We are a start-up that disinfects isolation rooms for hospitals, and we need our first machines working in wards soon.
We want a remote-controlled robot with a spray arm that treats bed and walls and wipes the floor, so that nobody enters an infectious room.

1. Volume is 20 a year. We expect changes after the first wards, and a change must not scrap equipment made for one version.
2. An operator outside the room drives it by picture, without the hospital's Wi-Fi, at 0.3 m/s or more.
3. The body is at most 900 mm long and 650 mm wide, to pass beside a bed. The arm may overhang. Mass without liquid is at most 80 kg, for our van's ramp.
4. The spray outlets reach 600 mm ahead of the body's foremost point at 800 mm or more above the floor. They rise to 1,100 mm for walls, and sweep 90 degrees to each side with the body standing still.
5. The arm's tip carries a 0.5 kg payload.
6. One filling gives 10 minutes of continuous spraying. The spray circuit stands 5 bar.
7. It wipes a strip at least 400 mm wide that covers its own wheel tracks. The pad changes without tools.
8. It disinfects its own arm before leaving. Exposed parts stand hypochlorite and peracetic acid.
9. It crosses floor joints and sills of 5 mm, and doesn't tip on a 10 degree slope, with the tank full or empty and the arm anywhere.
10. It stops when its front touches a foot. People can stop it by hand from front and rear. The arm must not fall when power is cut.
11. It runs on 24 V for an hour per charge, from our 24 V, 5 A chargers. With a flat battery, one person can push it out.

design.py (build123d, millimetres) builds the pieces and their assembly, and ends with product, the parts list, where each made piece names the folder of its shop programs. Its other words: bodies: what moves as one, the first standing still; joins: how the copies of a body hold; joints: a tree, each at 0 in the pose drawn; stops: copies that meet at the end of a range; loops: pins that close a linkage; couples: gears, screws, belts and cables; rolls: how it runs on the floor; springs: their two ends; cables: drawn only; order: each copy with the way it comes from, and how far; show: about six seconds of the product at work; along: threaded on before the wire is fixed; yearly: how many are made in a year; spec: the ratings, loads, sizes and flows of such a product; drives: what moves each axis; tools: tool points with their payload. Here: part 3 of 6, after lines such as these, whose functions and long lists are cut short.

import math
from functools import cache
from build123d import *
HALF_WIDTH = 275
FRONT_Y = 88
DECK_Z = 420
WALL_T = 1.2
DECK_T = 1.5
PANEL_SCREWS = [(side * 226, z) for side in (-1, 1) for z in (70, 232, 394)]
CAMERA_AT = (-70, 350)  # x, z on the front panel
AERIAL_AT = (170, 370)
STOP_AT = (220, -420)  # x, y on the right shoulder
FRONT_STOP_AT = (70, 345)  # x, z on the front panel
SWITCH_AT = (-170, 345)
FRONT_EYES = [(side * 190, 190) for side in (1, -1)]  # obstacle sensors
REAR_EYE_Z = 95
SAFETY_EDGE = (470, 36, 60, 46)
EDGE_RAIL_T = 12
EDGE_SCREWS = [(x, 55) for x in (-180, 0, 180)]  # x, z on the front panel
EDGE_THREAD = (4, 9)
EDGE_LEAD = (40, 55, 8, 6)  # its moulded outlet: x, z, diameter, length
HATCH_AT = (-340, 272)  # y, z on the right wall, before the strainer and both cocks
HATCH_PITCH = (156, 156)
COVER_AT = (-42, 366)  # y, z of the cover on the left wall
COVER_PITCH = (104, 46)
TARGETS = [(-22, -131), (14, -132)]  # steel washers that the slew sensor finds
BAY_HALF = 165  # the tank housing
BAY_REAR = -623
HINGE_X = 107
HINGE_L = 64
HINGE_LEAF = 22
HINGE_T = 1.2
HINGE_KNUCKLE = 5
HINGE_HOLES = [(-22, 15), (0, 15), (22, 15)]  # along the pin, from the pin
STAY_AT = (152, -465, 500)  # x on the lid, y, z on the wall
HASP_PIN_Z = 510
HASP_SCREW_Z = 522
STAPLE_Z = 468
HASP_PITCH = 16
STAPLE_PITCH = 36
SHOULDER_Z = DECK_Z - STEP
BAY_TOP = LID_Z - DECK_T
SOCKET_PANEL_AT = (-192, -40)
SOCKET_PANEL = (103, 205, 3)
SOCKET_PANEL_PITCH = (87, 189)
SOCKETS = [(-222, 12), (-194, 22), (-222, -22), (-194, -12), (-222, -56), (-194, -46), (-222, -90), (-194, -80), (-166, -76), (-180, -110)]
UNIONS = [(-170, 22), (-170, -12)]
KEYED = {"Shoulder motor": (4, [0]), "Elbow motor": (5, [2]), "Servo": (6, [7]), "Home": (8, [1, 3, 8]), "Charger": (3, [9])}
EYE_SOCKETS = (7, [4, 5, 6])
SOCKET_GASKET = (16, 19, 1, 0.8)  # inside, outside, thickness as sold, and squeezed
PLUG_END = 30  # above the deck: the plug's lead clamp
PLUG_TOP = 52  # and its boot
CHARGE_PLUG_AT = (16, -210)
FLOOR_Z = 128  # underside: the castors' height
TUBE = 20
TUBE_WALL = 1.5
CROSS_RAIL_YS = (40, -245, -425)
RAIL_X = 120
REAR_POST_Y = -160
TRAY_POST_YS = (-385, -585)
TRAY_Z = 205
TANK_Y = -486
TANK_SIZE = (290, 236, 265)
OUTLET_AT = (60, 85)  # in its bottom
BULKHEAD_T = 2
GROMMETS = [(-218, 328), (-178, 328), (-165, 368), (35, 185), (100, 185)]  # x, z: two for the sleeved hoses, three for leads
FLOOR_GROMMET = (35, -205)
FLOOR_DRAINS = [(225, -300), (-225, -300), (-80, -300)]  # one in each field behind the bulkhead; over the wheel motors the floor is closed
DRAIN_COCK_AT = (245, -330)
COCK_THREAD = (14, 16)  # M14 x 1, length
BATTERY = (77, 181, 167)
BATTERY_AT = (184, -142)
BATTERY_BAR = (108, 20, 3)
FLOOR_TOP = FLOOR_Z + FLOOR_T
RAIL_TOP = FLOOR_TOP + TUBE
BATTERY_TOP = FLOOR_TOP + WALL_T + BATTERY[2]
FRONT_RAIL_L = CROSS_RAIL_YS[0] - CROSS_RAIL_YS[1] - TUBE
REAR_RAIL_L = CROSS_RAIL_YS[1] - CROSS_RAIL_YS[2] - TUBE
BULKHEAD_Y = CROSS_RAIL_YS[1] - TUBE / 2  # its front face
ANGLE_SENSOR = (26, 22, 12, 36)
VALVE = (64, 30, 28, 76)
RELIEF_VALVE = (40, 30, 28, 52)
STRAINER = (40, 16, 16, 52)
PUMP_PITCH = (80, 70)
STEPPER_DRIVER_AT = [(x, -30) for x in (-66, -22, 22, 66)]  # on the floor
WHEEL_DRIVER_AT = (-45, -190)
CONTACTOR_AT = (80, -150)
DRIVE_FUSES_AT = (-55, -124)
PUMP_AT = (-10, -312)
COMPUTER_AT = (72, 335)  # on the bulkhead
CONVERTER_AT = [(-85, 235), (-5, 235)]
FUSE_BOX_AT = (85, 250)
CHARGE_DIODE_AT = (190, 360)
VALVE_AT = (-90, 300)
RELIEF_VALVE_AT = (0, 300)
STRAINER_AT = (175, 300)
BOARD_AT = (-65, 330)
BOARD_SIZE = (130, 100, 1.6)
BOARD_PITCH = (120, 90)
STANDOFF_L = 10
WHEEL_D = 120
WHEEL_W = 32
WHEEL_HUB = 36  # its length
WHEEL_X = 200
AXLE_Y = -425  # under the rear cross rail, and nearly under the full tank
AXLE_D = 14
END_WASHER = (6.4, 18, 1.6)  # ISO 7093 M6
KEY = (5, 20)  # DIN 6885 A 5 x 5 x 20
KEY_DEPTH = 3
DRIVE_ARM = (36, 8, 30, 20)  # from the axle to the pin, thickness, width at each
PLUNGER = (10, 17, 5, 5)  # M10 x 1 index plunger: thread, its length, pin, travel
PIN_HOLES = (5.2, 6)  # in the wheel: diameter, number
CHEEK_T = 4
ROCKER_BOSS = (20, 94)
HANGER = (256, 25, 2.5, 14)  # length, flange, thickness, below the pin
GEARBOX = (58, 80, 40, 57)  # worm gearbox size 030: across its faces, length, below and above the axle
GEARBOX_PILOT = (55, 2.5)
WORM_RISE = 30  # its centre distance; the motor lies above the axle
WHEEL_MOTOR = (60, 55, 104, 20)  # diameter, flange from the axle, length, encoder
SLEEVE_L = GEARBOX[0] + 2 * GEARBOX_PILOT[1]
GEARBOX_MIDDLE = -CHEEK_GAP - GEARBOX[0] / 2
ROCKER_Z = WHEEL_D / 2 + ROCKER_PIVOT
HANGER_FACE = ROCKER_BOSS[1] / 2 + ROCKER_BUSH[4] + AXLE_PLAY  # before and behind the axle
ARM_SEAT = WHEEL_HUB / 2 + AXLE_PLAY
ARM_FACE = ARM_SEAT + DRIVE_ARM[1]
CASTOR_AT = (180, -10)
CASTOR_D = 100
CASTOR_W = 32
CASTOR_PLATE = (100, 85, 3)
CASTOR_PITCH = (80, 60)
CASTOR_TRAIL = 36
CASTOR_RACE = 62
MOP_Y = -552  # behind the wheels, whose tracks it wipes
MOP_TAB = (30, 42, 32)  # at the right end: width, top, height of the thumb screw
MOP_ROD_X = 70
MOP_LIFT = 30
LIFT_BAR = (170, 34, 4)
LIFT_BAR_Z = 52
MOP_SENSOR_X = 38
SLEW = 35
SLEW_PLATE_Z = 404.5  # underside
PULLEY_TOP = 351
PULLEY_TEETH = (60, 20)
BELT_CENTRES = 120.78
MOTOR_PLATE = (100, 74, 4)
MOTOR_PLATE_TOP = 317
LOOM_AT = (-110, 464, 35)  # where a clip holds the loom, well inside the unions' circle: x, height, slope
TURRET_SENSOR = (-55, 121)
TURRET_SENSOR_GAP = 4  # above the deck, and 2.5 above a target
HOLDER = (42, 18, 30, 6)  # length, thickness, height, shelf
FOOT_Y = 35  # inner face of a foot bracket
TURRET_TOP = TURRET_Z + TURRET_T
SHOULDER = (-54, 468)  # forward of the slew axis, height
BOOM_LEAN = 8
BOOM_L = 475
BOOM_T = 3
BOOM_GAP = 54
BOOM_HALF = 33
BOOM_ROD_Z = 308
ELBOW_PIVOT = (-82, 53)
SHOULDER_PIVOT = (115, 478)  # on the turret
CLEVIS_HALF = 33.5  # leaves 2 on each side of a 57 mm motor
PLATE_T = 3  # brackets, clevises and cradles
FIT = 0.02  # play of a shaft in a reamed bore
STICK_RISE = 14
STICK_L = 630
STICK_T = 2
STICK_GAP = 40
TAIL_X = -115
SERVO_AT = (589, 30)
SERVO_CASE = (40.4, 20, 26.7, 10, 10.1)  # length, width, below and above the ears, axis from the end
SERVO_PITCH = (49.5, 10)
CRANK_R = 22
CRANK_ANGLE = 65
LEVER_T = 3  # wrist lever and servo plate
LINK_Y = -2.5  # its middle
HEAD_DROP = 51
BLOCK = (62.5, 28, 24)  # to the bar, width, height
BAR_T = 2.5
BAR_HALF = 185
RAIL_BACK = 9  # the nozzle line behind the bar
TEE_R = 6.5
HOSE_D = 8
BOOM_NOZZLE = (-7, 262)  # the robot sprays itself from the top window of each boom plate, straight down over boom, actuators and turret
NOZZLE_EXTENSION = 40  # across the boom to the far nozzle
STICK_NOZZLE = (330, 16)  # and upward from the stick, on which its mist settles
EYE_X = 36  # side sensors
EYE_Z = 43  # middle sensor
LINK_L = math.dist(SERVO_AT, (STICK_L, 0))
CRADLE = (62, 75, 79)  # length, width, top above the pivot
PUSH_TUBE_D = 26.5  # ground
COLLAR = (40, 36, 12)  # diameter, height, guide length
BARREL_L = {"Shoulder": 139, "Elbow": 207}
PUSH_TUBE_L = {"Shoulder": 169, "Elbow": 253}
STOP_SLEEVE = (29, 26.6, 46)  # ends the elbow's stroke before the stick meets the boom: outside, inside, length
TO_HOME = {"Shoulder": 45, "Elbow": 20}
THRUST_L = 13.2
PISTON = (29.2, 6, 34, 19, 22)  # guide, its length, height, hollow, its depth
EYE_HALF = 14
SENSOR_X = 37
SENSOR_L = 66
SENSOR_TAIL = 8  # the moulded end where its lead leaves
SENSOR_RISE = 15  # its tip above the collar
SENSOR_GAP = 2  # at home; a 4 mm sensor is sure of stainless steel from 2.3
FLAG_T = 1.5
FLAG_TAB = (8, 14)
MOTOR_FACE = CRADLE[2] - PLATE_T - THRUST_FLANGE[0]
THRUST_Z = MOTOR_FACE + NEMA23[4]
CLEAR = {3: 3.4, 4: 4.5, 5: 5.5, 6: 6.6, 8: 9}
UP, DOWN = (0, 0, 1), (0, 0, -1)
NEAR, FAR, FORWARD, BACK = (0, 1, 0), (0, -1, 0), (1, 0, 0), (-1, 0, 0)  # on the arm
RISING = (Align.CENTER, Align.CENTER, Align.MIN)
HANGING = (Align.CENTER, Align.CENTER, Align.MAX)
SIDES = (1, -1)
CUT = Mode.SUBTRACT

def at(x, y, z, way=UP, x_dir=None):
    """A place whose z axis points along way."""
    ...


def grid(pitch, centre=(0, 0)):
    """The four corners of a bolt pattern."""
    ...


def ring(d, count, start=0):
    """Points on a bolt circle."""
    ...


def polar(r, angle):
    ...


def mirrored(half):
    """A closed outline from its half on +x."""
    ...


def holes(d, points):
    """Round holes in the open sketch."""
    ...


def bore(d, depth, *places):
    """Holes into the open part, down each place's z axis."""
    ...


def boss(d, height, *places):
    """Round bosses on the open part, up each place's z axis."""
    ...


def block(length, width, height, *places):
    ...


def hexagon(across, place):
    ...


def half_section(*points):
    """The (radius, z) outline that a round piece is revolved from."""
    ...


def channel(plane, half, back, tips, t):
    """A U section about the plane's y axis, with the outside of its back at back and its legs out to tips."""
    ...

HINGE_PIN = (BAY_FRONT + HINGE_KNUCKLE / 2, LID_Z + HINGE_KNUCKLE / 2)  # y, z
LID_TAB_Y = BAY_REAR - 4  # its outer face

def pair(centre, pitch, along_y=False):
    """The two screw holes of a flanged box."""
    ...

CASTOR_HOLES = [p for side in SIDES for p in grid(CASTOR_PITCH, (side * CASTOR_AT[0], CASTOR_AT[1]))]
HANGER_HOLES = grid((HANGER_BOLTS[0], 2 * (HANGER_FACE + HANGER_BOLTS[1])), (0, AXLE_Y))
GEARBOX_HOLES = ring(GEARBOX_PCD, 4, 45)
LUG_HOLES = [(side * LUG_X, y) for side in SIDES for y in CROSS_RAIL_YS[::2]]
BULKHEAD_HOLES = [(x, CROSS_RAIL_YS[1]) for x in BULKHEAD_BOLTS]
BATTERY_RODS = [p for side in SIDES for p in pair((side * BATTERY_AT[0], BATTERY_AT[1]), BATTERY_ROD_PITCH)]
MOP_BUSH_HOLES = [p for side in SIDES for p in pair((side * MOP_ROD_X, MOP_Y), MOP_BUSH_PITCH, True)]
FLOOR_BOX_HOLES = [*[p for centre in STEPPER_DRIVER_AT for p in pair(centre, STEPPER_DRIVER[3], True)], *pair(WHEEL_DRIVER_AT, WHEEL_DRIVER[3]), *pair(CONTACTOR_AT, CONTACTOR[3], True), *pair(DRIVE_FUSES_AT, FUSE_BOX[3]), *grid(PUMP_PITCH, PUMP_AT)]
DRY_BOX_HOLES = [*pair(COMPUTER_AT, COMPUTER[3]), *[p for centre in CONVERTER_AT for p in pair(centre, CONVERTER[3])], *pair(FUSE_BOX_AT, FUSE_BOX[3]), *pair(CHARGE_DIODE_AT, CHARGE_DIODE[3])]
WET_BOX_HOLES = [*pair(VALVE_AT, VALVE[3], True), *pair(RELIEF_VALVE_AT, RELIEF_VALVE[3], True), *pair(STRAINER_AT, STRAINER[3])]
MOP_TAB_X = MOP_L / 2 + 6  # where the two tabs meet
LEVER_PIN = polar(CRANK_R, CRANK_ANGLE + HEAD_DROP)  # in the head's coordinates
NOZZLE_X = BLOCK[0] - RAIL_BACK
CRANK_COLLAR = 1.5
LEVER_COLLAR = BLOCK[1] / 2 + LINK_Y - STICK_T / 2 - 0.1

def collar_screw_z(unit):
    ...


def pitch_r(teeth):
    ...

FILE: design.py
def make_belt():  # from the large pulley along x; its teeth are left out
    big, small = (pitch_r(teeth) for teeth in PULLEY_TEETH)
    angle = math.degrees(math.acos((big - small) / BELT_CENTRES))
    with BuildPart() as belt:
        for off, mode in ((1.17, Mode.ADD), (-0.57, CUT)):
            (ax, ay), (bx, by) = polar(big + off, angle), polar(small + off, angle)
            with BuildSketch():
                with BuildLine():
                    ThreePointArc((ax, ay), (-big - off, 0), (ax, -ay))
                    Line((ax, -ay), (BELT_CENTRES + bx, -by))
                    ThreePointArc((BELT_CENTRES + bx, -by), (BELT_CENTRES + small + off, 0), (BELT_CENTRES + bx, by))
                    Line((BELT_CENTRES + bx, by), (ax, ay))
                make_face()
            extrude(amount=7.5, both=True, mode=mode)
    return belt.part


GEARBOX_PORTS = [at(x, y, side * GEARBOX[0] / 2, (0, 0, side)) for side in SIDES for x, y in GEARBOX_HOLES]


def make_wheel_motor(side):
    """A worm gearmotor about the middle of its hollow shaft (z); the motor points forward."""
    (depth, length, below, above), (d, flange, motor, encoder) = GEARBOX, WHEEL_MOTOR
    worm = lambda x: at(side * x, WORM_RISE, 0, (side, 0, 0))
    with BuildPart() as drive:
        with BuildSketch():
            with Locations((0, (above - below) / 2)):
                RectangleRounded(length, below + above, 7)
        extrude(amount=depth / 2, both=True)
        Cylinder(GEARBOX_PILOT[0] / 2, SLEEVE_L - 1)
        boss(44, flange - length / 2, worm(length / 2))
        boss(d, motor, worm(flange))
        boss(d - 10, encoder, worm(flange + motor))
        Cylinder(12.1, SLEEVE_L, mode=CUT)
        bore(6, 11, *GEARBOX_PORTS)
    return drive.part


def make_gearbox_sleeve():
    with BuildPart() as sleeve:
        Cylinder(12, SLEEVE_L)
        Cylinder(AXLE_D / 2, SLEEVE_L, mode=CUT)
        Box(AXLE_D / 2 + 2.3, KEY[0], SLEEVE_L, align=(Align.MIN, Align.CENTER, Align.CENTER), mode=CUT)
    return sleeve.part


def make_wheel():
    r, half, hub, web = WHEEL_D / 2, WHEEL_W / 2, WHEEL_HUB / 2, ARM_FACE - PLUNGER[1] - 0.5
    side = lambda web: [(r, half - 3), (r - 3, half), (r - 12, half), (r - 13, web), (14, web), (14, hub), (AXLE_D / 2 + 0.03, hub)]
    with BuildPart() as wheel:
        revolve(half_section(*side(web), *[(x, -z) for x, z in reversed(side(2))]))
        bore(PIN_HOLES[0], WHEEL_W, *[at(x, y, web) for x, y in ring(2 * DRIVE_ARM[0], PIN_HOLES[1], 90)])
    return wheel.part


CASTOR_AXLE = (-CASTOR_TRAIL, 0, CASTOR_D / 2 - FLOOR_Z)


def make_castor_plate():
    length, width, t = CASTOR_PLATE
    with BuildPart() as plate:
        with BuildSketch():
            RectangleRounded(length, width, 8)
            holes(CLEAR[8], grid(CASTOR_PITCH))
        extrude(amount=-t)
        revolve(half_section((0, -t), (0, -20), (9, -20), (9, -17.2), (6, -17.2), (6, -8), (CASTOR_RACE / 2 - 2, -8), (CASTOR_RACE / 2 - 6, -t)))  # ball race and king pin
    return plate.part


def make_castor_fork():
    x, _, z = CASTOR_AXLE
    half = CASTOR_W / 2 + 6
    with BuildPart() as fork:
        extrude(channel(Plane.YZ, half, -14, z - 12, 3), CASTOR_D, both=True)
        with BuildSketch(Plane.XZ):
            Polygon((28, -13), (-28, -13), (x - 12, z), (x - 6, z - 12), (x + 8, z - 12), (28, -28), align=None)
        extrude(amount=half, both=True, mode=Mode.INTERSECT)
        boss(CASTOR_RACE, 5.8, at(0, 0, -14))
        bore(12.2, 10, at(0, 0, -8))
        boss(8, 2 * half, at(x, -half, z, (0, 1, 0)))
        for side in SIDES:
            extrude(hexagon(13, at(x, side * half, z, (0, side, 0))), 5)
    return fork.part


def make_castor_wheel():
    r, half = CASTOR_D / 2, CASTOR_W / 2
    side = [(r, half - 5), (r - 5, half), (r - 14, half), (r - 16, 5), (12, 5), (12, half + 2.8), (4.1, half + 2.8)]
    with BuildPart() as wheel:
        revolve(half_section(*side, *[(x, -z) for x, z in reversed(side)]))
    return wheel.part


SERVO_TOP = 11.6  # of the collar round the output, above the ears


def make_servo():
    length, width, below, above, axis = SERVO_CASE
    middle = axis - length / 2
    with BuildPart() as case:
        with BuildSketch(Plane.XY.offset(8 - below)):
            with Locations((middle, 0)):
                RectangleRounded(length, width, 1.5)
        extrude(amount=below + above - 8)
        with BuildSketch():
            with Locations((middle, 0)):
                RectangleRounded(54.5, width - 1, 2)
            holes(4.2, grid(SERVO_PITCH, (middle, 0)))
        extrude(amount=2.5)
        boss(13, SERVO_TOP, at(0, 0, 0))
        bore(6.1, 6, at(0, 0, SERVO_TOP))
    return case.part


def make_servo_cap():
    length, width, below, _, axis = SERVO_CASE
    with BuildPart() as cap:
        with BuildSketch(Plane.XY.offset(-below)):
            with Locations((axis - length / 2, 0)):
                RectangleRounded(length, width, 1.5)
        extrude(amount=8)
        fillet(cap.edges().group_by(Axis.Z)[0], 1)
    return cap.part


SERVO_EARS_Y = STICK_GAP / 2 - LEVER_T
CRANK_FACE = SERVO_EARS_Y - LINK_Y - STICK_T / 2 - 0.1 - CRANK_COLLAR  # above the ears


def make_servo_arm():
    """The output spline with its aluminium arm along x."""
    with BuildPart() as arm:
        with BuildSketch(Plane.XY.offset(CRANK_FACE)):
            Circle(7)
            with Locations((CRANK_R / 2, 0)):
                SlotCenterToCenter(CRANK_R, 8)
            holes(3, [(CRANK_R, 0)])
        extrude(amount=-4.5)
        boss(5.9, CRANK_FACE - SERVO_TOP + 5, at(0, 0, SERVO_TOP - 5))
    return arm.part


# ---------------------------------------------------------------- sensors, fittings and hardware
def make_home_sensor():  # the sensing end points to +z from z = 0
    with BuildPart() as sensor:
        boss(12, SENSOR_L - SENSOR_TAIL - 7, at(0, 0, -7, DOWN))
    return sensor.part


def make_home_sensor_cap():
    with BuildPart() as cap:
        revolve(half_section((0, -7), (5.3, -7), (5.3, -0.8), (4.5, 0), (0, 0)))
    return cap.part


def make_home_sensor_tail():
    with BuildPart() as end:
        revolve(half_section((0, -SENSOR_L), (2.5, -SENSOR_L), (3.5, 4 - SENSOR_L), (5.3, 5 - SENSOR_L), (5.3, SENSOR_TAIL - SENSOR_L), (0, SENSOR_TAIL - SENSOR_L)))
    return end.part


def make_obstacle_sensor():  # looks along +z; the bar's outer face is z = 0
    with BuildPart() as sensor:
        revolve(half_section((0, -14), (0, -42), (2.5, -42), (4, -36), (8, -35), (8.5, -34), (8.5, -14)))
    return sensor.part


def make_obstacle_sensor_nose():
    with BuildPart() as nose:
        revolve(half_section((0, -14), (9, -14), (9, 9), (7.5, 9), (7.5, 8), (0, 8)))
    return nose.part


def make_band_clamp():
    r, tab = PUSH_TUBE_D / 2, FLAG_TAB[0] / 2
    with BuildPart() as clamp:
        for off, mode in ((0.7, Mode.ADD), (0, CUT)):
            with BuildSketch():
                Circle(r + off)
                Polygon(polar(r + off, -45), (r + FLAG_T + off, -tab - off), (r + FLAG_T + off, tab + off), polar(r + off, 45), align=None)
            extrude(amount=9, mode=mode)
        boss(9, 14, at(r + FLAG_T + 4.8, -7, 4.5, (0, 1, 0)))  # worm housing
        extrude(hexagon(7, at(r + FLAG_T + 4.8, 7, 4.5, (0, 1, 0))), 6)
    return clamp.part


TEE_PORTS = [at(side * RAIL_BACK, 0, 0, (side, 0, 0)) for side in SIDES]


def make_misting_tee(tube=6, through=True, ports=1):
    """Along y, with its nozzle port on +x, where it bears on the bar; a second port lies opposite."""
    with BuildPart() as tee:
        boss(2 * TEE_R, 40 if through else 30, at(0, -20, 0, (0, 1, 0)))
        boss(10, RAIL_BACK, *[mouth * Pos(0, 0, -RAIL_BACK) for mouth in TEE_PORTS[:ports]])
        for side in (-1, 1) if through else (-1,):
            bore(2 * TEE_R + 1, 0.8, at(0, side * 18, 0, (0, side, 0)))
            boss(tube + 3, 0.8, at(0, side * 17.2, 0, (0, side, 0)))  # neck of the release collar
            bore(tube, 14 if side < 0 else 10, at(0, side * 20, 0, (0, side, 0)))
            bore(4, 22, at(0, side * 20, 0, (0, side, 0)))
        bore(5, RAIL_BACK, *TEE_PORTS[:ports])
    return tee.part


def make_nozzle(tilt=0, stem=4):
    """A brass misting nozzle, M5; the swivel and elbow kinds point tilt degrees toward +x."""
    tip = Pos(0, 0, stem) * Rot(0, tilt, 0)
    with BuildPart() as nozzle:
        boss(5, 7 + stem, at(0, 0, -7))
        extrude(hexagon(9, at(0, 0, 0)), 4)
        with Locations((0, 0, stem)):
            Sphere(3.8)
        boss(7, 9, tip)
        bore(2, 7 + stem, at(0, 0, -7, DOWN))
        bore(0.8, 9.5, tip * Pos(0, 0, 9))
    return nozzle.part


def make_nozzle_extension():
    with BuildPart() as pipe:
        extrude(hexagon(8, at(0, 0, 0)), NOZZLE_EXTENSION)
        boss(5, 7, at(0, 0, -7))
        bore(5, 9, at(0, 0, NOZZLE_EXTENSION))
        bore(2, NOZZLE_EXTENSION + 7, at(0, 0, NOZZLE_EXTENSION))
    return pipe.part


def make_cable_tie(face, t, low, high):
    """Round a tee on the y axis and a strip of sheet that begins at x = face and reaches from z = low to high."""
    with BuildSketch(Plane.XZ) as inside:
        Circle(TEE_R)
        with Locations((face + t / 2, (low + high) / 2)):
            Rectangle(t, high - low)
        make_hull()
    with BuildPart() as tie:
        extrude(offset(inside.sketch, 1, mode=Mode.PRIVATE), 1.25, both=True)
        block(5, 4.5, 4, at(-TEE_R - 0.3, 0, 0, (-1, 0, 0)))
        extrude(inside.sketch, 1.25, both=True, mode=CUT)
    return tie.part


def make_push_in():  # M6, for 6 mm tube
    with BuildPart() as fitting:
        extrude(hexagon(11, at(0, 0, 0)), 5)
        revolve(half_section((0, -5), (3, -5), (3, 0), (5.4, 0), (5.4, 17), (0, 17)))
        bore(6, 14, at(0, 0, 17))
        bore(3.5, 22, at(0, 0, 17))
    return fitting.part


INLET_Z = 12  # height of the knob
INLET_L = 32


def make_inlet_valve():
    """A push-in throttle: an M6 stem below, the hose above, the knob on -y."""
    with BuildPart() as valve:
        extrude(hexagon(12, at(0, 0, 0)), 4)
        boss(6, 5, at(0, 0, -5))
        boss(16, 16, at(0, 0, 4))
        boss(13.5, INLET_L, at(0, 0, 0))
        boss(12.5, 14, at(0, 0, INLET_Z, (0, -1, 0)))
        bore(3.5, INLET_L + 5, at(0, 0, INLET_L))
        bore(HOSE_D, 14, at(0, 0, INLET_L))
        bore(5, 8, at(0, -14, INLET_Z, (0, -1, 0)))
    return valve.part


def make_inlet_knob():
    with BuildPart() as knob:
        boss(13, 5, at(0, -14, INLET_Z, (0, -1, 0)))
        boss(5, 8, at(0, -6, INLET_Z, (0, -1, 0)))
    return knob.part


UNION_H = 40


def make_union():  # bulkhead union for 8 mm tube, M14 x 1; the panel's top is z = 0
    with BuildPart() as union:
        extrude(hexagon(16, at(0, 0, 0)), 6)
        boss(14, UNION_H + 14, at(0, 0, -14))
        bore(HOSE_D, 18, at(0, 0, UNION_H), at(0, 0, -14, DOWN))
        bore(6, UNION_H + 14, at(0, 0, UNION_H))
        bore(11, 5, at(0, 0, UNION_H))
    return union.part


def make_union_collar():
    with BuildPart() as collar:
        revolve(half_section((4.1, UNION_H - 5), (5.5, UNION_H - 5), (5.5, UNION_H + 2), (7, UNION_H + 2), (7, UNION_H + 4), (4.1, UNION_H + 4)))
    return collar.part


def make_socket(pins):  # the panel's back is z = 0
    seat = -SOCKET_GASKET[3]
    with BuildPart() as socket:
        revolve(half_section((0, -12), (5, -12), (5, -7.5), (8, -7.5), (8, seat - 2.5), (9.5, seat - 2.5), (9.5, seat), (8, seat), (8, 11.5), (6.6, 11.5), (6.6, 1), (0, 1)))
        boss(1.5, 7, *[at(x, y, 1) for x, y in ring(8, pins)])
    return socket.part


def make_plug(pins):
    with BuildPart() as plug:
        revolve(half_section((0, 1), (6.45, 1), (6.45, 11.5), (8, 11.5), (8, 5.5), (9.5, 5.5), (9.5, 15), (8.5, 16), (8.5, 22), (6, 22), (6, PLUG_END), (0, PLUG_END)))
        bore(1.6, 8, *[at(x, y, 1, DOWN) for x, y in ring(8, pins)])
    return plug.part


def make_plug_boot():
    """Stretches over the plug's end, and over a lead of 4 to 7."""
    with BuildPart() as boot:
        revolve(half_section((3.5, PLUG_END), (5.5, PLUG_END), (5.5, 22), (8.5, 22), (8, 34), (5, 42), (4, PLUG_TOP), (1.9, PLUG_TOP)))
    return boot.part


COUPLER_BODY = (30, 30, 22)  # length, width, height
COUPLER_MOUTH = (24, 16)
COUPLER_FACE = Plane(at(COUPLER_BODY[0], 0, COUPLER_BODY[2] / 2, FORWARD))


def make_charge_plug():  # it lies on z = 0; plus, minus and a pilot contact are sunk in the shroud
    with BuildPart() as plug:
        with BuildSketch(COUPLER_FACE):
            RectangleRounded(*COUPLER_BODY[1:], 3)
        extrude(amount=-COUPLER_BODY[0])
        with BuildSketch(COUPLER_FACE):
            RectangleRounded(*COUPLER_MOUTH, 2)
        extrude(amount=-16, mode=CUT)
        with Locations(at(0, 0, COUPLER_BODY[2] / 2, BACK)):
            Cone(9, 4.5, 22, align=RISING)
    return plug.part


def make_charge_cap():  # drawn as sold: its skirt is squeezed into the coupler's mouth, round the contacts
    with BuildPart() as cap:
        with BuildSketch(COUPLER_FACE):
            RectangleRounded(*[size + 0.6 for size in COUPLER_MOUTH], 2.3)
            RectangleRounded(*[size - 3.4 for size in COUPLER_MOUTH], 1, mode=CUT)
        extrude(amount=-8)
        with BuildSketch(COUPLER_FACE):
            RectangleRounded(*[size + 4 for size in COUPLER_MOUTH], 3)
        extrude(amount=2.5)
    return cap.part

def make_hinge_leaf(moving):
    """About the pin (x). The moving leaf lies on the lid, the fixed one down the housing's front."""
    k, part = HINGE_KNUCKLE / 2, HINGE_L / 5
    face = lambda x, along: at(x, -along, HINGE_T - k) if moving else at(x, HINGE_T - k, -along, (0, 1, 0))
    with BuildPart() as leaf:
        with Locations(face(0, (HINGE_LEAF + k + 0.2) / 2)):
            Box(HINGE_L, HINGE_LEAF - k - 0.2, HINGE_T, align=HANGING)
        for n in (-1, 1) if moving else (-2, 0, 2):
            boss(HINGE_KNUCKLE, part - 0.2, at((n - 0.5) * part + 0.1, 0, 0, (1, 0, 0)))
            with Locations(face(n * part, k)):
                Box(part - 0.2, HINGE_KNUCKLE - 1, HINGE_T, align=HANGING)
        if moving:
            bore(2.7, HINGE_L, at(HINGE_L / 2, 0, 0, (1, 0, 0)))
        else:
            boss(2.6, HINGE_L, at(-HINGE_L / 2, 0, 0, (1, 0, 0)))
        bore(CLEAR[3], HINGE_T, *[face(x, along) for x, along in HINGE_HOLES])
    return leaf.part


HASP_RISE = 3  # its pin above the lid's tab


def make_hasp_leaf():  # about the pin (x): y runs up the tab, z away from it
    screws = HASP_SCREW_Z - HASP_PIN_Z
    with BuildPart() as leaf:
        block(28, screws + 1, HINGE_T, at(0, screws / 2 + 4, -HASP_RISE))
        for x in (-14, 7):
            boss(2 * HASP_RISE, 7, at(x, 0, 0, (1, 0, 0)))
            block(7, 5, HINGE_T, at(x + 3.5, 2.5, -HASP_RISE))
        boss(2.6, 28, at(-14, 0, 0, (1, 0, 0)))
        bore(CLEAR[3], HINGE_T, *[at(x, screws, HINGE_T - HASP_RISE) for x, _ in pair((0, 0), HASP_PITCH)])
    return leaf.part


def make_hasp_tongue():
    slot = STAPLE_Z - HASP_PIN_Z
    with BuildPart() as tongue:
        with BuildSketch(Plane.XY.offset(-HASP_RISE)):
            Polygon(*mirrored([(13, slot - 6), (12, -5), (6.8, -4), (6.8, 0)]), align=None)
            with Locations((0, slot - 6)):
                Circle(13)
            with Locations((0, slot)):
                SlotOverall(18.6, 5, rotation=90, mode=CUT)
        extrude(amount=DECK_T)
        boss(2 * HASP_RISE, 13.6, at(-6.8, 0, 0, (1, 0, 0)))
        bore(2.7, 14, at(7, 0, 0, (1, 0, 0)))
    return tongue.part


def make_staple():
    with BuildPart() as staple:
        with BuildSketch():
            RectangleRounded(22, STAPLE_PITCH + 10, 4)
            holes(CLEAR[3], pair((0, 0), STAPLE_PITCH, True))
        extrude(amount=DECK_T)
        with BuildSketch(Plane.YZ):
            with Locations((0, 4)):
                Rectangle(14, 8)
            with Locations((0, 9)):
                Circle(7)
            holes(7, [(0, 10)])
        extrude(amount=1.5, both=True)
    return staple.part


# ---------------------------------------------------------------- electrics and liquid circuit
FLANGE_T = 2


def flanged_box(size):
    """A case on z = 0 with a screw lug at each end of x."""
    length, width, height, pitch = size[:4]
    with BuildPart() as case:
        with BuildSketch():
            RectangleRounded(pitch + 10, min(width, 16), 3)
            holes(CLEAR[4], pair((0, 0), pitch))
        extrude(amount=FLANGE_T)
        with BuildSketch():
            RectangleRounded(length, width, 2)
        extrude(amount=height)
    return case.part


def terminal_at(size, k):
    length, width, height, _, ways = size
    return at((k + 0.5 - ways / 2) * (length - 8) / ways, width / 2 - 7, height + 8)


def make_terminal_box(size):
    """A driver, contactor, converter or fuse box, with a row of screw terminals on top."""
    length, width, height, _, ways = size
    with BuildPart() as case:
        add(flanged_box(size))
        block(length - 8, 10, 8, at(0, width / 2 - 7, height))
        bore(3, 3, *[terminal_at(size, k) for k in range(ways)])
        with Locations(*[(0, -width / 2 + 3 + 4 * k, height) for k in range(int(width - 18) // 4)]):
            Box(length - 10, 2, 4, mode=CUT)  # cooling ribs
    return case.part


POLES = [(-22, side * 76) for side in SIDES]  # plus, minus
POLE_TOP = BATTERY[2] + 5
MAIN_FUSE = (24, 22, 20, 2)  # from the pole, side, height, tongue
CHARGE_FUSE = (22, 16, 18, 1)


def make_battery():
    width, length, height = BATTERY
    with BuildPart() as battery:
        with BuildSketch():
            RectangleRounded(width, length, 3)
        extrude(amount=height)
        fillet(battery.edges().group_by(Axis.Z)[0], 1.5)
        boss(12, POLE_TOP - height, *[at(x, y, height) for x, y in POLES])
        bore(5, 10, *[at(x, y, POLE_TOP) for x, y in POLES])  # M5 terminals
    return battery.part


def make_pole_fuse(size):  # its tongue is screwed to the plus pole
    off, side, height, tongue = size
    with BuildPart() as fuse:
        block(14, off, tongue, at(0, 7 - off / 2, 0))
        block(side, side, height, at(0, -off, 0))
        bore(CLEAR[5], tongue, at(0, 0, tongue))
    return fuse.part


def make_pole_cover():  # drawn as sold: it is stretched over the pole
    low = BATTERY[2] - POLE_TOP
    with BuildPart() as cover:
        revolve(half_section((5.5, low), (8, low), (8, 5), (5.5, 8), (3.5, 8), (3.5, 6), (5.5, 4)))
    return cover.part


EDGE_FACE = FRONT_Y + EDGE_RAIL_T
EDGE_PORTS = [at(x, FRONT_Y, z, (0, -1, 0)) for x, z in EDGE_SCREWS]
EDGE_OUTLET = at(EDGE_LEAD[0], FRONT_Y - EDGE_LEAD[3], EDGE_LEAD[1], (0, -1, 0))


def make_edge_rail():
    length, width, _, z = SAFETY_EDGE
    with BuildPart() as rail:
        block(length, width, EDGE_RAIL_T, at(0, FRONT_Y, z, (0, 1, 0)))
        boss(*EDGE_LEAD[2:], EDGE_OUTLET * Pos(0, 0, -EDGE_LEAD[3]))
        bore(*EDGE_THREAD, *EDGE_PORTS)
    return rail.part


def make_safety_edge():
    """A hollow rubber nose with closed ends; its chain of contacts opens at a touch anywhere along it."""
    length, width, depth, z = SAFETY_EDGE
    with BuildPart() as nose:
        for wall, mode in ((0, Mode.ADD), (2.5, CUT)):
            with BuildSketch(Plane.YZ) as profile:
                with Locations((EDGE_FACE + wall, z)):
                    Rectangle(depth - EDGE_RAIL_T - 2 * wall, width - 2 * wall, align=(Align.MIN, Align.CENTER))
                fillet(profile.vertices().group_by(Axis.X)[-1], width / 2 - 1 - wall)
            extrude(amount=length / 2 - wall, both=True, mode=mode)
    return nose.part


VALVE_WAYS = (-17, 17)


def make_valve():
    """Two solenoid valves in one body: the inlet on -y, an outlet of each on +y."""
    with BuildPart() as valve:
        add(flanged_box(VALVE))
        boss(14, 30, at(0, 0, 14, (0, -1, 0)), *[at(x, 0, 14, (0, 1, 0)) for x in VALVE_WAYS])
        boss(27, 32, *[at(x, 0, VALVE[2]) for x in VALVE_WAYS])  # coils
        bore(HOSE_D, 16, at(0, -30, 14, (0, -1, 0)), *[at(x, 30, 14, (0, 1, 0)) for x in VALVE_WAYS])
    return valve.part


STRAINER_PORTS = [at(side * 33, -20, 20, (side, 0, 0)) for side in SIDES]
RELIEF_PORTS = [at(0, -30, 14, (0, -1, 0)), at(0, 30, 14, (0, 1, 0)), at(10, 0, 44)]  # in, on, back to the tank


def make_strainer():  # its bowl hangs down -y
    with BuildPart() as strainer:
        add(flanged_box(STRAINER))
        boss(36, 38, at(0, 8, 20, (0, -1, 0)))
        boss(34, 88, at(0, 8, 20, (0, -1, 0)))  # bowl
        boss(14, 66, at(-33, -20, 20, (1, 0, 0)))
        boss(20, 20, STRAINER_PORTS[0] * Pos(0, 0, -20))
        bore(COCK_THREAD[0], COCK_THREAD[1] + 2, STRAINER_PORTS[0])
        bore(HOSE_D, 16, STRAINER_PORTS[1])
        bore(6, 66, STRAINER_PORTS[0])
    return strainer.part


def make_relief_valve():
    with BuildPart() as valve:
        add(flanged_box(RELIEF_VALVE))
        boss(14, 30, *[mouth * Pos(0, 0, -30) for mouth in RELIEF_PORTS])
        boss(18, 30, at(-10, 0, RELIEF_VALVE[2]))  # spring cap
        bore(HOSE_D, 16, *RELIEF_PORTS)
        bore(6, 60, RELIEF_PORTS[0])
    return valve.part


COCK_PORT = at(-28, 0, 30, (-1, 0, 0))


def make_cock(shut):  # an angle valve that seats on z = 0
    d, length = COCK_THREAD
    with BuildPart() as cock:
        extrude(hexagon(17, at(0, 0, 0)), 6)
        boss(d, 28, at(0, 0, -length), COCK_PORT * Pos(0, 0, -28))
        boss(20, 32, at(0, 0, 10))
        block(7, 32, 12, at(0, 0, 42) * Rot(0, 0, 0 if shut else 90))  # tap
        bore(HOSE_D, 16, COCK_PORT, at(0, 0, -length, DOWN))
        if not shut:
            bore(6, 28, COCK_PORT)
            bore(6, 33 + length, at(0, 0, -length, DOWN))
    return cock.part


PUMP_PORTS = [(72, side * 14, 80) for side in SIDES]  # they open upward


def make_pump():
    with BuildPart() as pump:
        with BuildSketch():
            RectangleRounded(PUMP_PITCH[0] + 14, PUMP_PITCH[1] + 14, 7)
            holes(CLEAR[4], grid(PUMP_PITCH))
        extrude(amount=FLANGE_T)
        block(60, 30, 12, at(0, 0, 0))
        boss(50, 100, at(-60, 0, 34, (1, 0, 0)))  # motor
        with BuildSketch(Plane.YZ.offset(40)):
            with Locations((0, 34)):
                RectangleRounded(58, 58, 12)
        extrude(amount=50)
        boss(14, 20, *[at(x, y, z - 20) for x, y, z in PUMP_PORTS])
        bore(HOSE_D, 16, *[at(*port) for port in PUMP_PORTS])
    return pump.part


TANK_NECK = (0, -30, 90, 22)  # x, y, diameter, height
SUCTION_AT = (100, 70)
LEVEL_AT = (-100, 70)
RETURN_AT = (-30, 70)
OUTLET_L = 12


def make_tank():
    length, width, height = TANK_SIZE
    x, y, neck, rise = TANK_NECK
    with BuildPart() as tank:
        for wall, mode in ((0, Mode.ADD), (2.5, CUT)):
            with BuildPart(mode=mode) as skin:
                with Locations((0, 0, wall)):
                    Box(length - 2 * wall, width - 2 * wall, height - 2 * wall, align=RISING)
                fillet(skin.edges().filter_by(Axis.Z), 30 - wall)
                fillet(skin.edges().group_by(Axis.Z)[0] + skin.edges().group_by(Axis.Z)[-1], 10 - wall)
        boss(neck, rise, at(x, y, height))
        bore(neck - 10, rise + 3, at(x, y, height + rise))
        boss(16, 12, *[at(px, py, height) for px, py in (SUCTION_AT, LEVEL_AT, RETURN_AT)])
        boss(16, OUTLET_L, at(*OUTLET_AT, 0, DOWN))
        boss(10, height - 8, at(*SUCTION_AT, 8))  # dip tube
        boss(8, height - 30, at(*LEVEL_AT, 30))  # float switch
        boss(26, 26, at(*LEVEL_AT, 32))
        bore(HOSE_D, 14, at(*SUCTION_AT, height + 12))
        bore(6, height + 6, at(*SUCTION_AT, height + 12))
        bore(HOSE_D, 16, at(*RETURN_AT, height + 12), at(*OUTLET_AT, -OUTLET_L, DOWN))
    return tank.part


def make_tank_cap():
    r, rise = TANK_NECK[2] / 2, TANK_NECK[3]
    with BuildPart() as cap:
        revolve(half_section((1, rise), (r, rise), (r, 4), (r + 4, 4), (r + 4, rise + 1), (r + 2, rise + 3), (1, rise + 3)))
    return cap.part


def make_panel_control(head, height):
    """A 22 mm switch: the wall's outside is z = 0, the head is its knob or mushroom."""
    with BuildPart() as control:
        revolve(half_section((0, -40), (10.5, -40), (10.5, -14), (11, -14), (11, 0), (14.7, 0), (14.7, 10), (9, 11), (9, height - 14), (head / 2, height - 14), (head / 2, height - 5), (head / 2 - 6, height), (0, height)))
    return control.part


def make_camera():
    with BuildPart() as camera:
        revolve(half_section((0, -26), (10, -26), (10, 0), (14, 0), (14, 5), (11, 9), (6, 9), (5, 7), (0, 7)))
    return camera.part


def make_aerial():
    with BuildPart() as aerial:
        revolve(half_section((0, -14), (6, -14), (6, 0), (23, 0), (23, 9), (18, 14), (0, 14)))
    return aerial.part


# ---------------------------------------------------------------- where everything stands
def facing(x, y, z, side=1):
    """A place on a link's side: z points outward, y up."""
    return at(x, side * y, z, (0, side, 0), (-side, 0, 0))


def both_sides(frame, y, points):
    return [frame * facing(x, y, z, side) for side in SIDES for x, z in points]


def on(frames, *offsets):
    """Each offset, in each of the frames."""
    return [frame * offset for frame in frames for offset in offsets]


def spots(points, z, way=UP):
    return [at(x, y, z, way) for x, y in points]


def behind(places, depth):
    """For the nuts of these screws, on the far side of depth."""
    return on(places, at(0, 0, -depth, DOWN))


def point(frame, x=0, y=0, z=0):
    return (frame * Pos(x, y, z)).position


HERE = Location()
QUARTER = Rot(0, 0, 90)
ARM = Rot(0, 0, 90 + SLEW)
BOOM = ARM * Pos(SHOULDER[0], 0, SHOULDER[1]) * Rot(0, BOOM_LEAN, 0)
BOOM_HUB = BOOM * Rot(0, -90, 0)  # its set screw faces the rear
STICK = BOOM * Pos(0, 0, BOOM_L) * Rot(0, -BOOM_LEAN - STICK_RISE, 0)
HEAD = STICK * Pos(STICK_L, 0, 0) * Rot(0, HEAD_DROP, 0)
ACROSS = point(ARM, y=1)
SERVO = STICK * at(SERVO_AT[0], SERVO_EARS_Y, SERVO_AT[1], (0, -1, 0))
CRANK = SERVO * Rot(0, 0, CRANK_ANGLE)
CRANK_PIN = CRANK * Pos(CRANK_R, 0, CRANK_FACE)
LINK = CRANK * Pos(CRANK_R, 0, SERVO_EARS_Y - LINK_Y) * Rot(0, 0, -CRANK_ANGLE - math.degrees(math.asin(SERVO_AT[1] / LINK_L)))
LEVER = HEAD * facing(LEVER_PIN[0], -BLOCK[1] / 2, LEVER_PIN[1])
LINK_WASHERS = [pin * Pos(0, 0, collar + STICK_T + 0.2) for pin, collar in ((CRANK_PIN, CRANK_COLLAR), (LEVER, LEVER_COLLAR))]

ENDS = {"Shoulder": (point(ARM, SHOULDER_PIVOT[0], 0, SHOULDER_PIVOT[1]), point(BOOM, z=BOOM_ROD_Z), 1),
        "Elbow": (point(BOOM, ELBOW_PIVOT[0], 0, ELBOW_PIVOT[1]), point(STICK, TAIL_X), -1)}  # lower pivot, rod pin, the sensor's side
ACTUATOR = {name: Location(Plane(foot, x_dir=(ACROSS * side).cross(pin - foot), z_dir=pin - foot)) for name, (foot, pin, side) in ENDS.items()}
ACTUATORS = list(ACTUATOR.values())
THRUSTS = on(ACTUATORS, Pos(0, 0, THRUST_Z))
EYES = [ACTUATOR[name] * Pos(0, 0, (pin - foot).length) for name, (foot, pin, _) in ENDS.items()]
PUSH_TUBES = [eye * Pos(0, 0, -EYE_HALF - PUSH_TUBE_L[name]) for name, eye in zip(ENDS, EYES)]
LEAD_NUTS = on(PUSH_TUBES, Pos(0, 0, PISTON[2] - PISTON[1]))
COLLARS = [ACTUATOR[name] * Pos(0, 0, CRADLE[2] + BARREL_L[name]) for name in ENDS]
BRACKETS = on(COLLARS, Pos(0, 0, COLLAR[2] - COLLAR[1] - PLATE_T))
ARM_SENSORS = on(COLLARS, Pos(SENSOR_X, 0, COLLAR[2] + SENSOR_RISE))
FLAGS = [sensor * Pos(-SENSOR_X, 0, SENSOR_GAP + TO_HOME[name]) for name, sensor in zip(ENDS, ARM_SENSORS)]
STEPPERS = [frame * Pos(0, 0, MOTOR_FACE) * Rot(0, 0, turn) for frame, turn in zip(ACTUATORS, (180, 0))]
PIVOTS = on(ACTUATORS, *[facing(0, CLEVIS_HALF, 0, side) for side in SIDES])

TO_STOPS = {name: (point(frame.inverse() * tube, z=-PISTON[1]).Z - THRUST_Z - THRUST_L, CRADLE[2] + BARREL_L[name] - point(frame.inverse() * tube).Z - STOP_SLEEVE[2] * (name == "Elbow"))
            for (name, frame), tube in zip(ACTUATOR.items(), PUSH_TUBES)}  # in and out; the inner stop lies 1 past home

AXLES = [at(side * WHEEL_X, AXLE_Y, WHEEL_D / 2, (side, 0, 0), (0, side, 0)) for side in SIDES]
GEARBOXES = on(AXLES, Pos(0, 0, GEARBOX_MIDDLE))
AXLE_SHAFTS = [axle * Rot(0, 0, side * 90) for axle, side in zip(AXLES, SIDES)]  # with the releases to the rear
AXLE_ENDS = on(AXLES, at(0, 0, GEARBOX_MIDDLE - SLEEVE_L / 2, DOWN), at(0, 0, ARM_FACE))
PLUNGERS = on(AXLE_SHAFTS, Pos(0, DRIVE_ARM[0], ARM_FACE))
ROCKER_PIN = at(0, AXLE_Y, ROCKER_Z, (0, 1, 0))
ROCKER_ENDS = on([ROCKER_PIN], HERE, Rot(180, 0, 0))
CASTORS = [Pos(side * CASTOR_AT[0], CASTOR_AT[1], FLOOR_Z) for side in SIDES]
MOP_RODS = pair((0, MOP_Y), 2 * MOP_ROD_X)
LIFT_TOP = LIFT_BAR_Z + LIFT_BAR[2]
MOP_MOTOR = at(0, MOP_Y, FLOOR_TOP, DOWN, BACK)
MOP_LOCK = at(MOP_TAB_X + WALL_T, MOP_Y, MOP_TAB[2], (1, 0, 0))
SLEW_MOTOR = Pos(0, -BELT_CENTRES, MOTOR_PLATE_TOP - MOTOR_PLATE[2])
BELT_Z = PULLEY_TOP - 18
PULLEYS = (ARM * at(0, 0, PULLEY_TOP, DOWN), Pos(0, -BELT_CENTRES, BELT_Z - 18))
HOLDER_TOP = TURRET_TOP + HOLDER[2]
LOOM = ARM * Pos(LOOM_AT[0], 0, LOOM_AT[1]) * Rot(0, -LOOM_AT[2], 0)
SLEW_SENSOR = ARM * at(*TURRET_SENSOR, DECK_Z + TURRET_SENSOR_GAP, DOWN)
MOP_SENSOR = at(MOP_SENSOR_X, MOP_Y, LIFT_TOP + MOP_LIFT + SENSOR_GAP, DOWN)
HINGES = [Pos(side * HINGE_X, *HINGE_PIN) for side in SIDES]
HASP = at(0, LID_TAB_Y - HASP_RISE, HASP_PIN_Z, (0, -1, 0))
HINGE_SCREWS = on(HINGES, *[at(x, HINGE_T - HINGE_KNUCKLE / 2, -along, (0, 1, 0)) for x, along in HINGE_HOLES])
LID_SCREWS = [*on(HINGES, *[at(x, -along, HINGE_T - HINGE_KNUCKLE / 2) for x, along in HINGE_HOLES]), *on([HASP], *spots(pair((0, HASP_SCREW_Z - HASP_PIN_Z), HASP_PITCH), HINGE_T - HASP_RISE))]
STAY_LUGS = [at(*STAY_AT[:2], BAY_TOP, NEAR), at(BAY_HALF - WALL_T, *STAY_AT[1:], NEAR, DOWN)]  # on the lid, on the wall
BATTERIES = [Pos(side * BATTERY_AT[0], BATTERY_AT[1], FLOOR_TOP + WALL_T) * Rot(0, 0, 90 - side * 90) for side in SIDES]
BATTERY_POLES = on(BATTERIES, *spots(POLES, POLE_TOP))
CHARGE_TAP = BATTERY_POLES[0] * Pos(0, 0, MAIN_FUSE[3]) * QUARTER
COUPLER = Pos(*CHARGE_PLUG_AT, DECK_Z) * Rot(0, 0, 15)
STAPLE = at(0, BAY_REAR, STAPLE_Z, (0, -1, 0))
STAPLE_HOLES = pair((0, 0), STAPLE_PITCH, True)
COVER = at(-HALF_WIDTH, *COVER_AT, (-1, 0, 0))
HATCH = at(HALF_WIDTH, *HATCH_AT, (1, 0, 0))
PANEL_TOP = DECK_Z + SOCKET_PANEL[2]
TANK = Pos(0, TANK_Y, TRAY_Z + WALL_T)
BAR_FRONT = BLOCK[0] + BAR_T
OBSTACLE_SENSORS = on([HEAD], facing(EYE_X, BAR_HALF, 0), at(BAR_FRONT, 0, EYE_Z, (1, 0, 0)), facing(EYE_X, BAR_HALF, 0, -1))
BAR_HALVES = on([HEAD], Pos(NOZZLE_X, 0, 0), Pos(NOZZLE_X, 0, 0) * Rot(180, 0, 0))
INLET = HEAD * at(NOZZLE_X, 0, -BLOCK[2] / 2, DOWN)
BOOM_TEE = BOOM * at(BOOM_NOZZLE[0], BOOM_GAP / 2 - TEE_R, BOOM_NOZZLE[1], FORWARD, NEAR)
STICK_TEE = STICK * at(STICK_NOZZLE[0], STICK_GAP / 2 - TEE_R, STICK_NOZZLE[1], NEAR, UP)
STICK_FACE = STICK_GAP / 2 + STICK_T
BOOM_FACE = BOOM_GAP / 2 + BOOM_T
BEARING_SEATS = {"Foot": both_sides(ARM, FOOT_Y + PLATE_T, [SHOULDER]), "Elbow": both_sides(BOOM, BOOM_FACE, [(0, BOOM_L)])}
RINGS = BEARING_SEATS["Foot"] + BEARING_SEATS["Elbow"]
HOUSINGS = on(RINGS, QUARTER)
WRIST_SEATS = both_sides(STICK, STICK_FACE, [(STICK_L, 0)])
SUPPORTS = both_sides(STICK, STICK_FACE, [(TAIL_X, 0)])


def front(x, z, off=0):
    return at(x, FRONT_Y + off, z, (0, 1, 0))


def dry(x, z, off=0):
    """On the bulkhead's front."""
    return at(x, BULKHEAD_Y + off, z, (0, 1, 0))


def wet(x, z, off=0):
    """On the bulkhead's back."""
    return at(x, BULKHEAD_Y - BULKHEAD_T - off, z, (0, -1, 0))


def rails(xs, y):
    return [Pos(x, y, FLOOR_TOP + TUBE / 2) * QUARTER for x in xs]


def posts(ys, top):
    return [at(side * RAIL_X, y, (RAIL_TOP + top) / 2, (1, 0, 0), UP) for y in ys for side in SIDES]


def braces(size):
    return [BOOM * Rot(0, 0, turn) * Pos(BOOM_HALF, 0, size[0]) for turn in (0, 180)]


def collar_screws(frames, unit):
    return on(frames, at(0, (unit[0] - FIT) / 2 + 3, collar_screw_z(unit), (0, 1, 0)))


def sockets(numbers):
    return spots([SOCKETS[k] for k in numbers], DECK_Z)


CONTROLS = [at(*STOP_AT, SHOULDER_Z), front(*FRONT_STOP_AT), front(*SWITCH_AT)]
BASE_SENSORS = [*[front(x, z) for x, z in FRONT_EYES], at(0, BAY_REAR, REAR_EYE_Z, (0, -1, 0))]
ANGLE_HOLES = pair((0, 0), ANGLE_SENSOR[3])
PLACES = {
    # shell
    "Right wall": [HERE], "Left wall": [HERE], "Front panel": [HERE], "Deck": [HERE], "Bay wall": [HERE], "Bay front": [HERE], "Lid": [HERE],
    "Side cover": [COVER], "Header": [HERE],
    "Hatch": [HATCH], "Hatch nut": on([HATCH], *spots(grid(HATCH_PITCH), -WALL_T, DOWN)), "Hatch screw": on([HATCH], *spots(grid(HATCH_PITCH), WALL_T)),
    "Shell lug": [Pos(x, y, RAIL_TOP) * Rot(0, 0, 0 if x > 0 else 180) for x, y in LUG_HOLES],
    "Socket panel": [Pos(*SOCKET_PANEL_AT, DECK_Z)],
    "Sensor target": spots(TARGETS, DECK_Z),
    "Cover nut": on([COVER], *spots(grid(COVER_PITCH), -WALL_T, DOWN)),
    "Cover screw": on([COVER], *spots(grid(COVER_PITCH), WALL_T)),
    "Front nut": [at(x, FRONT_Y - 2 * WALL_T, z, (0, -1, 0)) for x, z in PANEL_SCREWS],
    "Front screw": [front(x, z) for x, z in PANEL_SCREWS],
    "Deck nut": spots(grid(SOCKET_PANEL_PITCH, SOCKET_PANEL_AT), DECK_Z - DECK_T, DOWN),
    "Socket panel screw": spots(grid(SOCKET_PANEL_PITCH, SOCKET_PANEL_AT), PANEL_TOP),
    "Lug nut": spots(LUG_HOLES, RAIL_TOP + PLATE_T),
    "Lug screw": spots(LUG_HOLES, RAIL_TOP - TUBE_WALL, DOWN),
    "Socket": sockets(EYE_SOCKETS[1]), "Plug": sockets(EYE_SOCKETS[1]), **{f"{name} {half}": sockets(numbers) for name, (_, numbers) in KEYED.items() for half in ("socket", "plug")},
    "Plug boot": spots(SOCKETS, DECK_Z), "Socket nut": spots(SOCKETS, PANEL_TOP), "Socket gasket": spots(SOCKETS, DECK_Z, DOWN),
    "Union": spots(UNIONS, PANEL_TOP), "Union collar": spots(UNIONS, PANEL_TOP), "Union nut": spots(UNIONS, DECK_Z, DOWN),
    "Charge plug": [COUPLER], "Charge cap": [COUPLER],
    "Edge rail": [HERE], "Safety edge": [HERE], "Edge screw": on(EDGE_PORTS, Pos(0, 0, WALL_T)),
    "Fixed hinge leaf": HINGES, "Lid hinge leaf": HINGES,
    "Hinge screw": HINGE_SCREWS, "Hinge nut": behind(HINGE_SCREWS, HINGE_T + DECK_T),
    "Lid screw": LID_SCREWS, "Lid nut": behind(LID_SCREWS, HINGE_T + DECK_T),
    "Stay lug": STAY_LUGS,
    "Hasp leaf": [HASP], "Hasp tongue": [HASP], "Staple": [STAPLE],
    "Staple screw": on([STAPLE], *spots(STAPLE_HOLES, DECK_T)),
    "Staple nut": on([STAPLE], *spots(STAPLE_HOLES, -WALL_T, DOWN)),
    "Stop button": CONTROLS[:2], "Main switch": CONTROLS[2:], "Switch nut": behind(CONTROLS[:1], DECK_T) + behind(CONTROLS[1:], WALL_T),
    "Camera": [front(*CAMERA_AT)], "Camera nut": [front(*CAMERA_AT, -WALL_T) * Rot(180, 0, 0)],
    "Aerial": [front(*AERIAL_AT)], "Aerial nut": [front(*AERIAL_AT, -WALL_T) * Rot(180, 0, 0)],
    # chassis
    "Floor": [Pos(0, 0, FLOOR_Z)], "Drain spout": [at(x, y, FLOOR_TOP, FORWARD, DOWN) for x, y in FLOOR_DRAINS],
    "Cross rail": [Pos(0, y, FLOOR_TOP + TUBE / 2) for y in CROSS_RAIL_YS[::2]],
    "Middle rail": [Pos(0, CROSS_RAIL_YS[1], FLOOR_TOP + TUBE / 2)],
    "Front rail": rails((RAIL_X, -RAIL_X), CROSS_RAIL_YS[0] - (TUBE + FRONT_RAIL_L) / 2),
    "Rear rail": [rail for y in CROSS_RAIL_YS[1:] for rail in rails((RAIL_X, -RAIL_X), y - (TUBE + REAR_RAIL_L) / 2)],
    "Slew post": posts((CROSS_RAIL_YS[0], REAR_POST_Y), SLEW_PLATE_Z),
    "Tray post": posts(TRAY_POST_YS, TRAY_Z),
    "Tank tray": [Pos(0, TANK_Y, TRAY_Z)],
    "Tank": [TANK], "Tank cap": [TANK * Pos(*TANK_NECK[:2], TANK_SIZE[2])],
    "Bulkhead": [Pos(0, BULKHEAD_Y, RAIL_TOP)],
    "Bulkhead screw": spots(BULKHEAD_HOLES, RAIL_TOP - TUBE_WALL, DOWN),
    "Bulkhead nut": [*spots(BULKHEAD_HOLES, RAIL_TOP + BULKHEAD_T), *[wet(x, z) for x, z in DRY_BOX_HOLES], *[dry(x, z) for x, z in WET_BOX_HOLES]],
    "Grommet": [*[dry(x, z, -BULKHEAD_T) for x, z in GROMMETS], Pos(*FLOOR_GROMMET, FLOOR_Z)],
    "Battery tray": [Pos(side * BATTERY_AT[0], BATTERY_AT[1], FLOOR_TOP) for side in SIDES],
    "Battery": BATTERIES, "Main fuse": BATTERY_POLES[:1], "Charge fuse": [CHARGE_TAP], "Pole screw": [CHARGE_TAP * Pos(0, 0, CHARGE_FUSE[3]), *BATTERY_POLES[1:]], "Pole cover": BATTERY_POLES[1:],
    "Battery bar": [Pos(side * BATTERY_AT[0], BATTERY_AT[1], BATTERY_TOP) for side in SIDES],
    "Battery rod": spots(BATTERY_RODS, BATTERY_TOP + 12),
    "Battery nut": [*spots(BATTERY_RODS, FLOOR_Z, DOWN), *spots(BATTERY_RODS, BATTERY_TOP + BATTERY_BAR[2])],
    "Stepper driver": on(spots(STEPPER_DRIVER_AT, FLOOR_TOP), QUARTER),
    "Wheel driver": spots([WHEEL_DRIVER_AT], FLOOR_TOP),
    "Contactor": on(spots([CONTACTOR_AT], FLOOR_TOP), QUARTER),
    "Pump": spots([PUMP_AT], FLOOR_TOP),
    "Floor screw": spots(FLOOR_BOX_HOLES, FLOOR_TOP + FLANGE_T), "Floor nut": spots(FLOOR_BOX_HOLES, FLOOR_Z, DOWN) + spots(MOP_BUSH_HOLES, FLOOR_TOP),
    "Computer": [dry(*COMPUTER_AT)], "Logic converter": [dry(*CONVERTER_AT[0])], "Servo converter": [dry(*CONVERTER_AT[1])], "Charge diode": [dry(*CHARGE_DIODE_AT)],
    "Fuse box": [dry(*FUSE_BOX_AT), at(*DRIVE_FUSES_AT, FLOOR_TOP)],
    "Valve": [wet(*VALVE_AT) * QUARTER], "Relief valve": [wet(*RELIEF_VALVE_AT) * QUARTER], "Strainer": [wet(*STRAINER_AT)],
    "Suction cock": [wet(*STRAINER_AT) * STRAINER_PORTS[0] * Rot(0, 0, 180)],
    "Drain cock": [at(*DRAIN_COCK_AT, FLOOR_TOP)], "Drain nut": [at(*DRAIN_COCK_AT, FLOOR_Z, DOWN)],
    "Box screw": [*[dry(x, z, FLANGE_T) for x, z in DRY_BOX_HOLES], *[wet(x, z, FLANGE_T) for x, z in WET_BOX_HOLES]],
    "Board standoff": [dry(x, z, -BULKHEAD_T) for x, z in grid(BOARD_PITCH, BOARD_AT)],
    "Controller board": [dry(*BOARD_AT, STANDOFF_L - BULKHEAD_T)],
    "Board screw": [dry(x, z, STANDOFF_L - BULKHEAD_T + BOARD_SIZE[2]) for x, z in grid(BOARD_PITCH, BOARD_AT)],
    # wheels
    "Rocker": [Pos(0, AXLE_Y, WHEEL_D / 2)], "Axle bracket": on(GEARBOXES, Pos(0, 0, -GEARBOX[0] / 2) * Rot(0, 180, 0)),
    "Rocker boss": [ROCKER_PIN], "Rocker pin": [ROCKER_PIN], "Rocker bush": on(ROCKER_ENDS, Pos(0, 0, ROCKER_BOSS[1] / 2)),
    "Hanger": [Pos(0, AXLE_Y + side * HANGER_FACE, ROCKER_Z) * Rot(0, 0, 90 - side * 90) for side in SIDES],
    "Rocker washer": on(ROCKER_ENDS, Pos(0, 0, HANGER_FACE + HANGER[2])), "Rocker screw": on(ROCKER_ENDS, Pos(0, 0, HANGER_FACE + HANGER[2] + END_WASHER[2])),
    "Bracket screw": spots(HANGER_HOLES, FLOOR_Z - HANGER[2], DOWN), "Bracket nut": spots(HANGER_HOLES, FLOOR_TOP),
    "Right wheel motor": GEARBOXES[:1], "Left wheel motor": GEARBOXES[1:], "Gearbox sleeve": on(AXLE_SHAFTS, Pos(0, 0, GEARBOX_MIDDLE)),
    "Gearbox screw": on(GEARBOXES, *on(GEARBOX_PORTS[len(GEARBOX_HOLES):], Pos(0, 0, CHEEK_T))),
    "Axle": AXLE_SHAFTS, "Wheel": AXLE_SHAFTS, "Axle key": on(AXLE_SHAFTS, Pos(AXLE_D / 2 - KEY_DEPTH, 0, GEARBOX_MIDDLE)),
    "Axle washer": AXLE_ENDS, "Axle screw": on(AXLE_ENDS, Pos(0, 0, END_WASHER[2])),
    "Drive arm": on(AXLE_SHAFTS, Pos(0, 0, ARM_SEAT)), "Plunger body": PLUNGERS, "Plunger pin": PLUNGERS,
    "Castor plate": CASTORS, "Castor fork": on(CASTORS, QUARTER), "Castor wheel": on(CASTORS, QUARTER * at(*CASTOR_AXLE, (0, 1, 0))),
    "Castor screw": spots(CASTOR_HOLES, FLOOR_Z - CASTOR_PLATE[2], DOWN), "Castor nut": spots(CASTOR_HOLES, FLOOR_TOP),
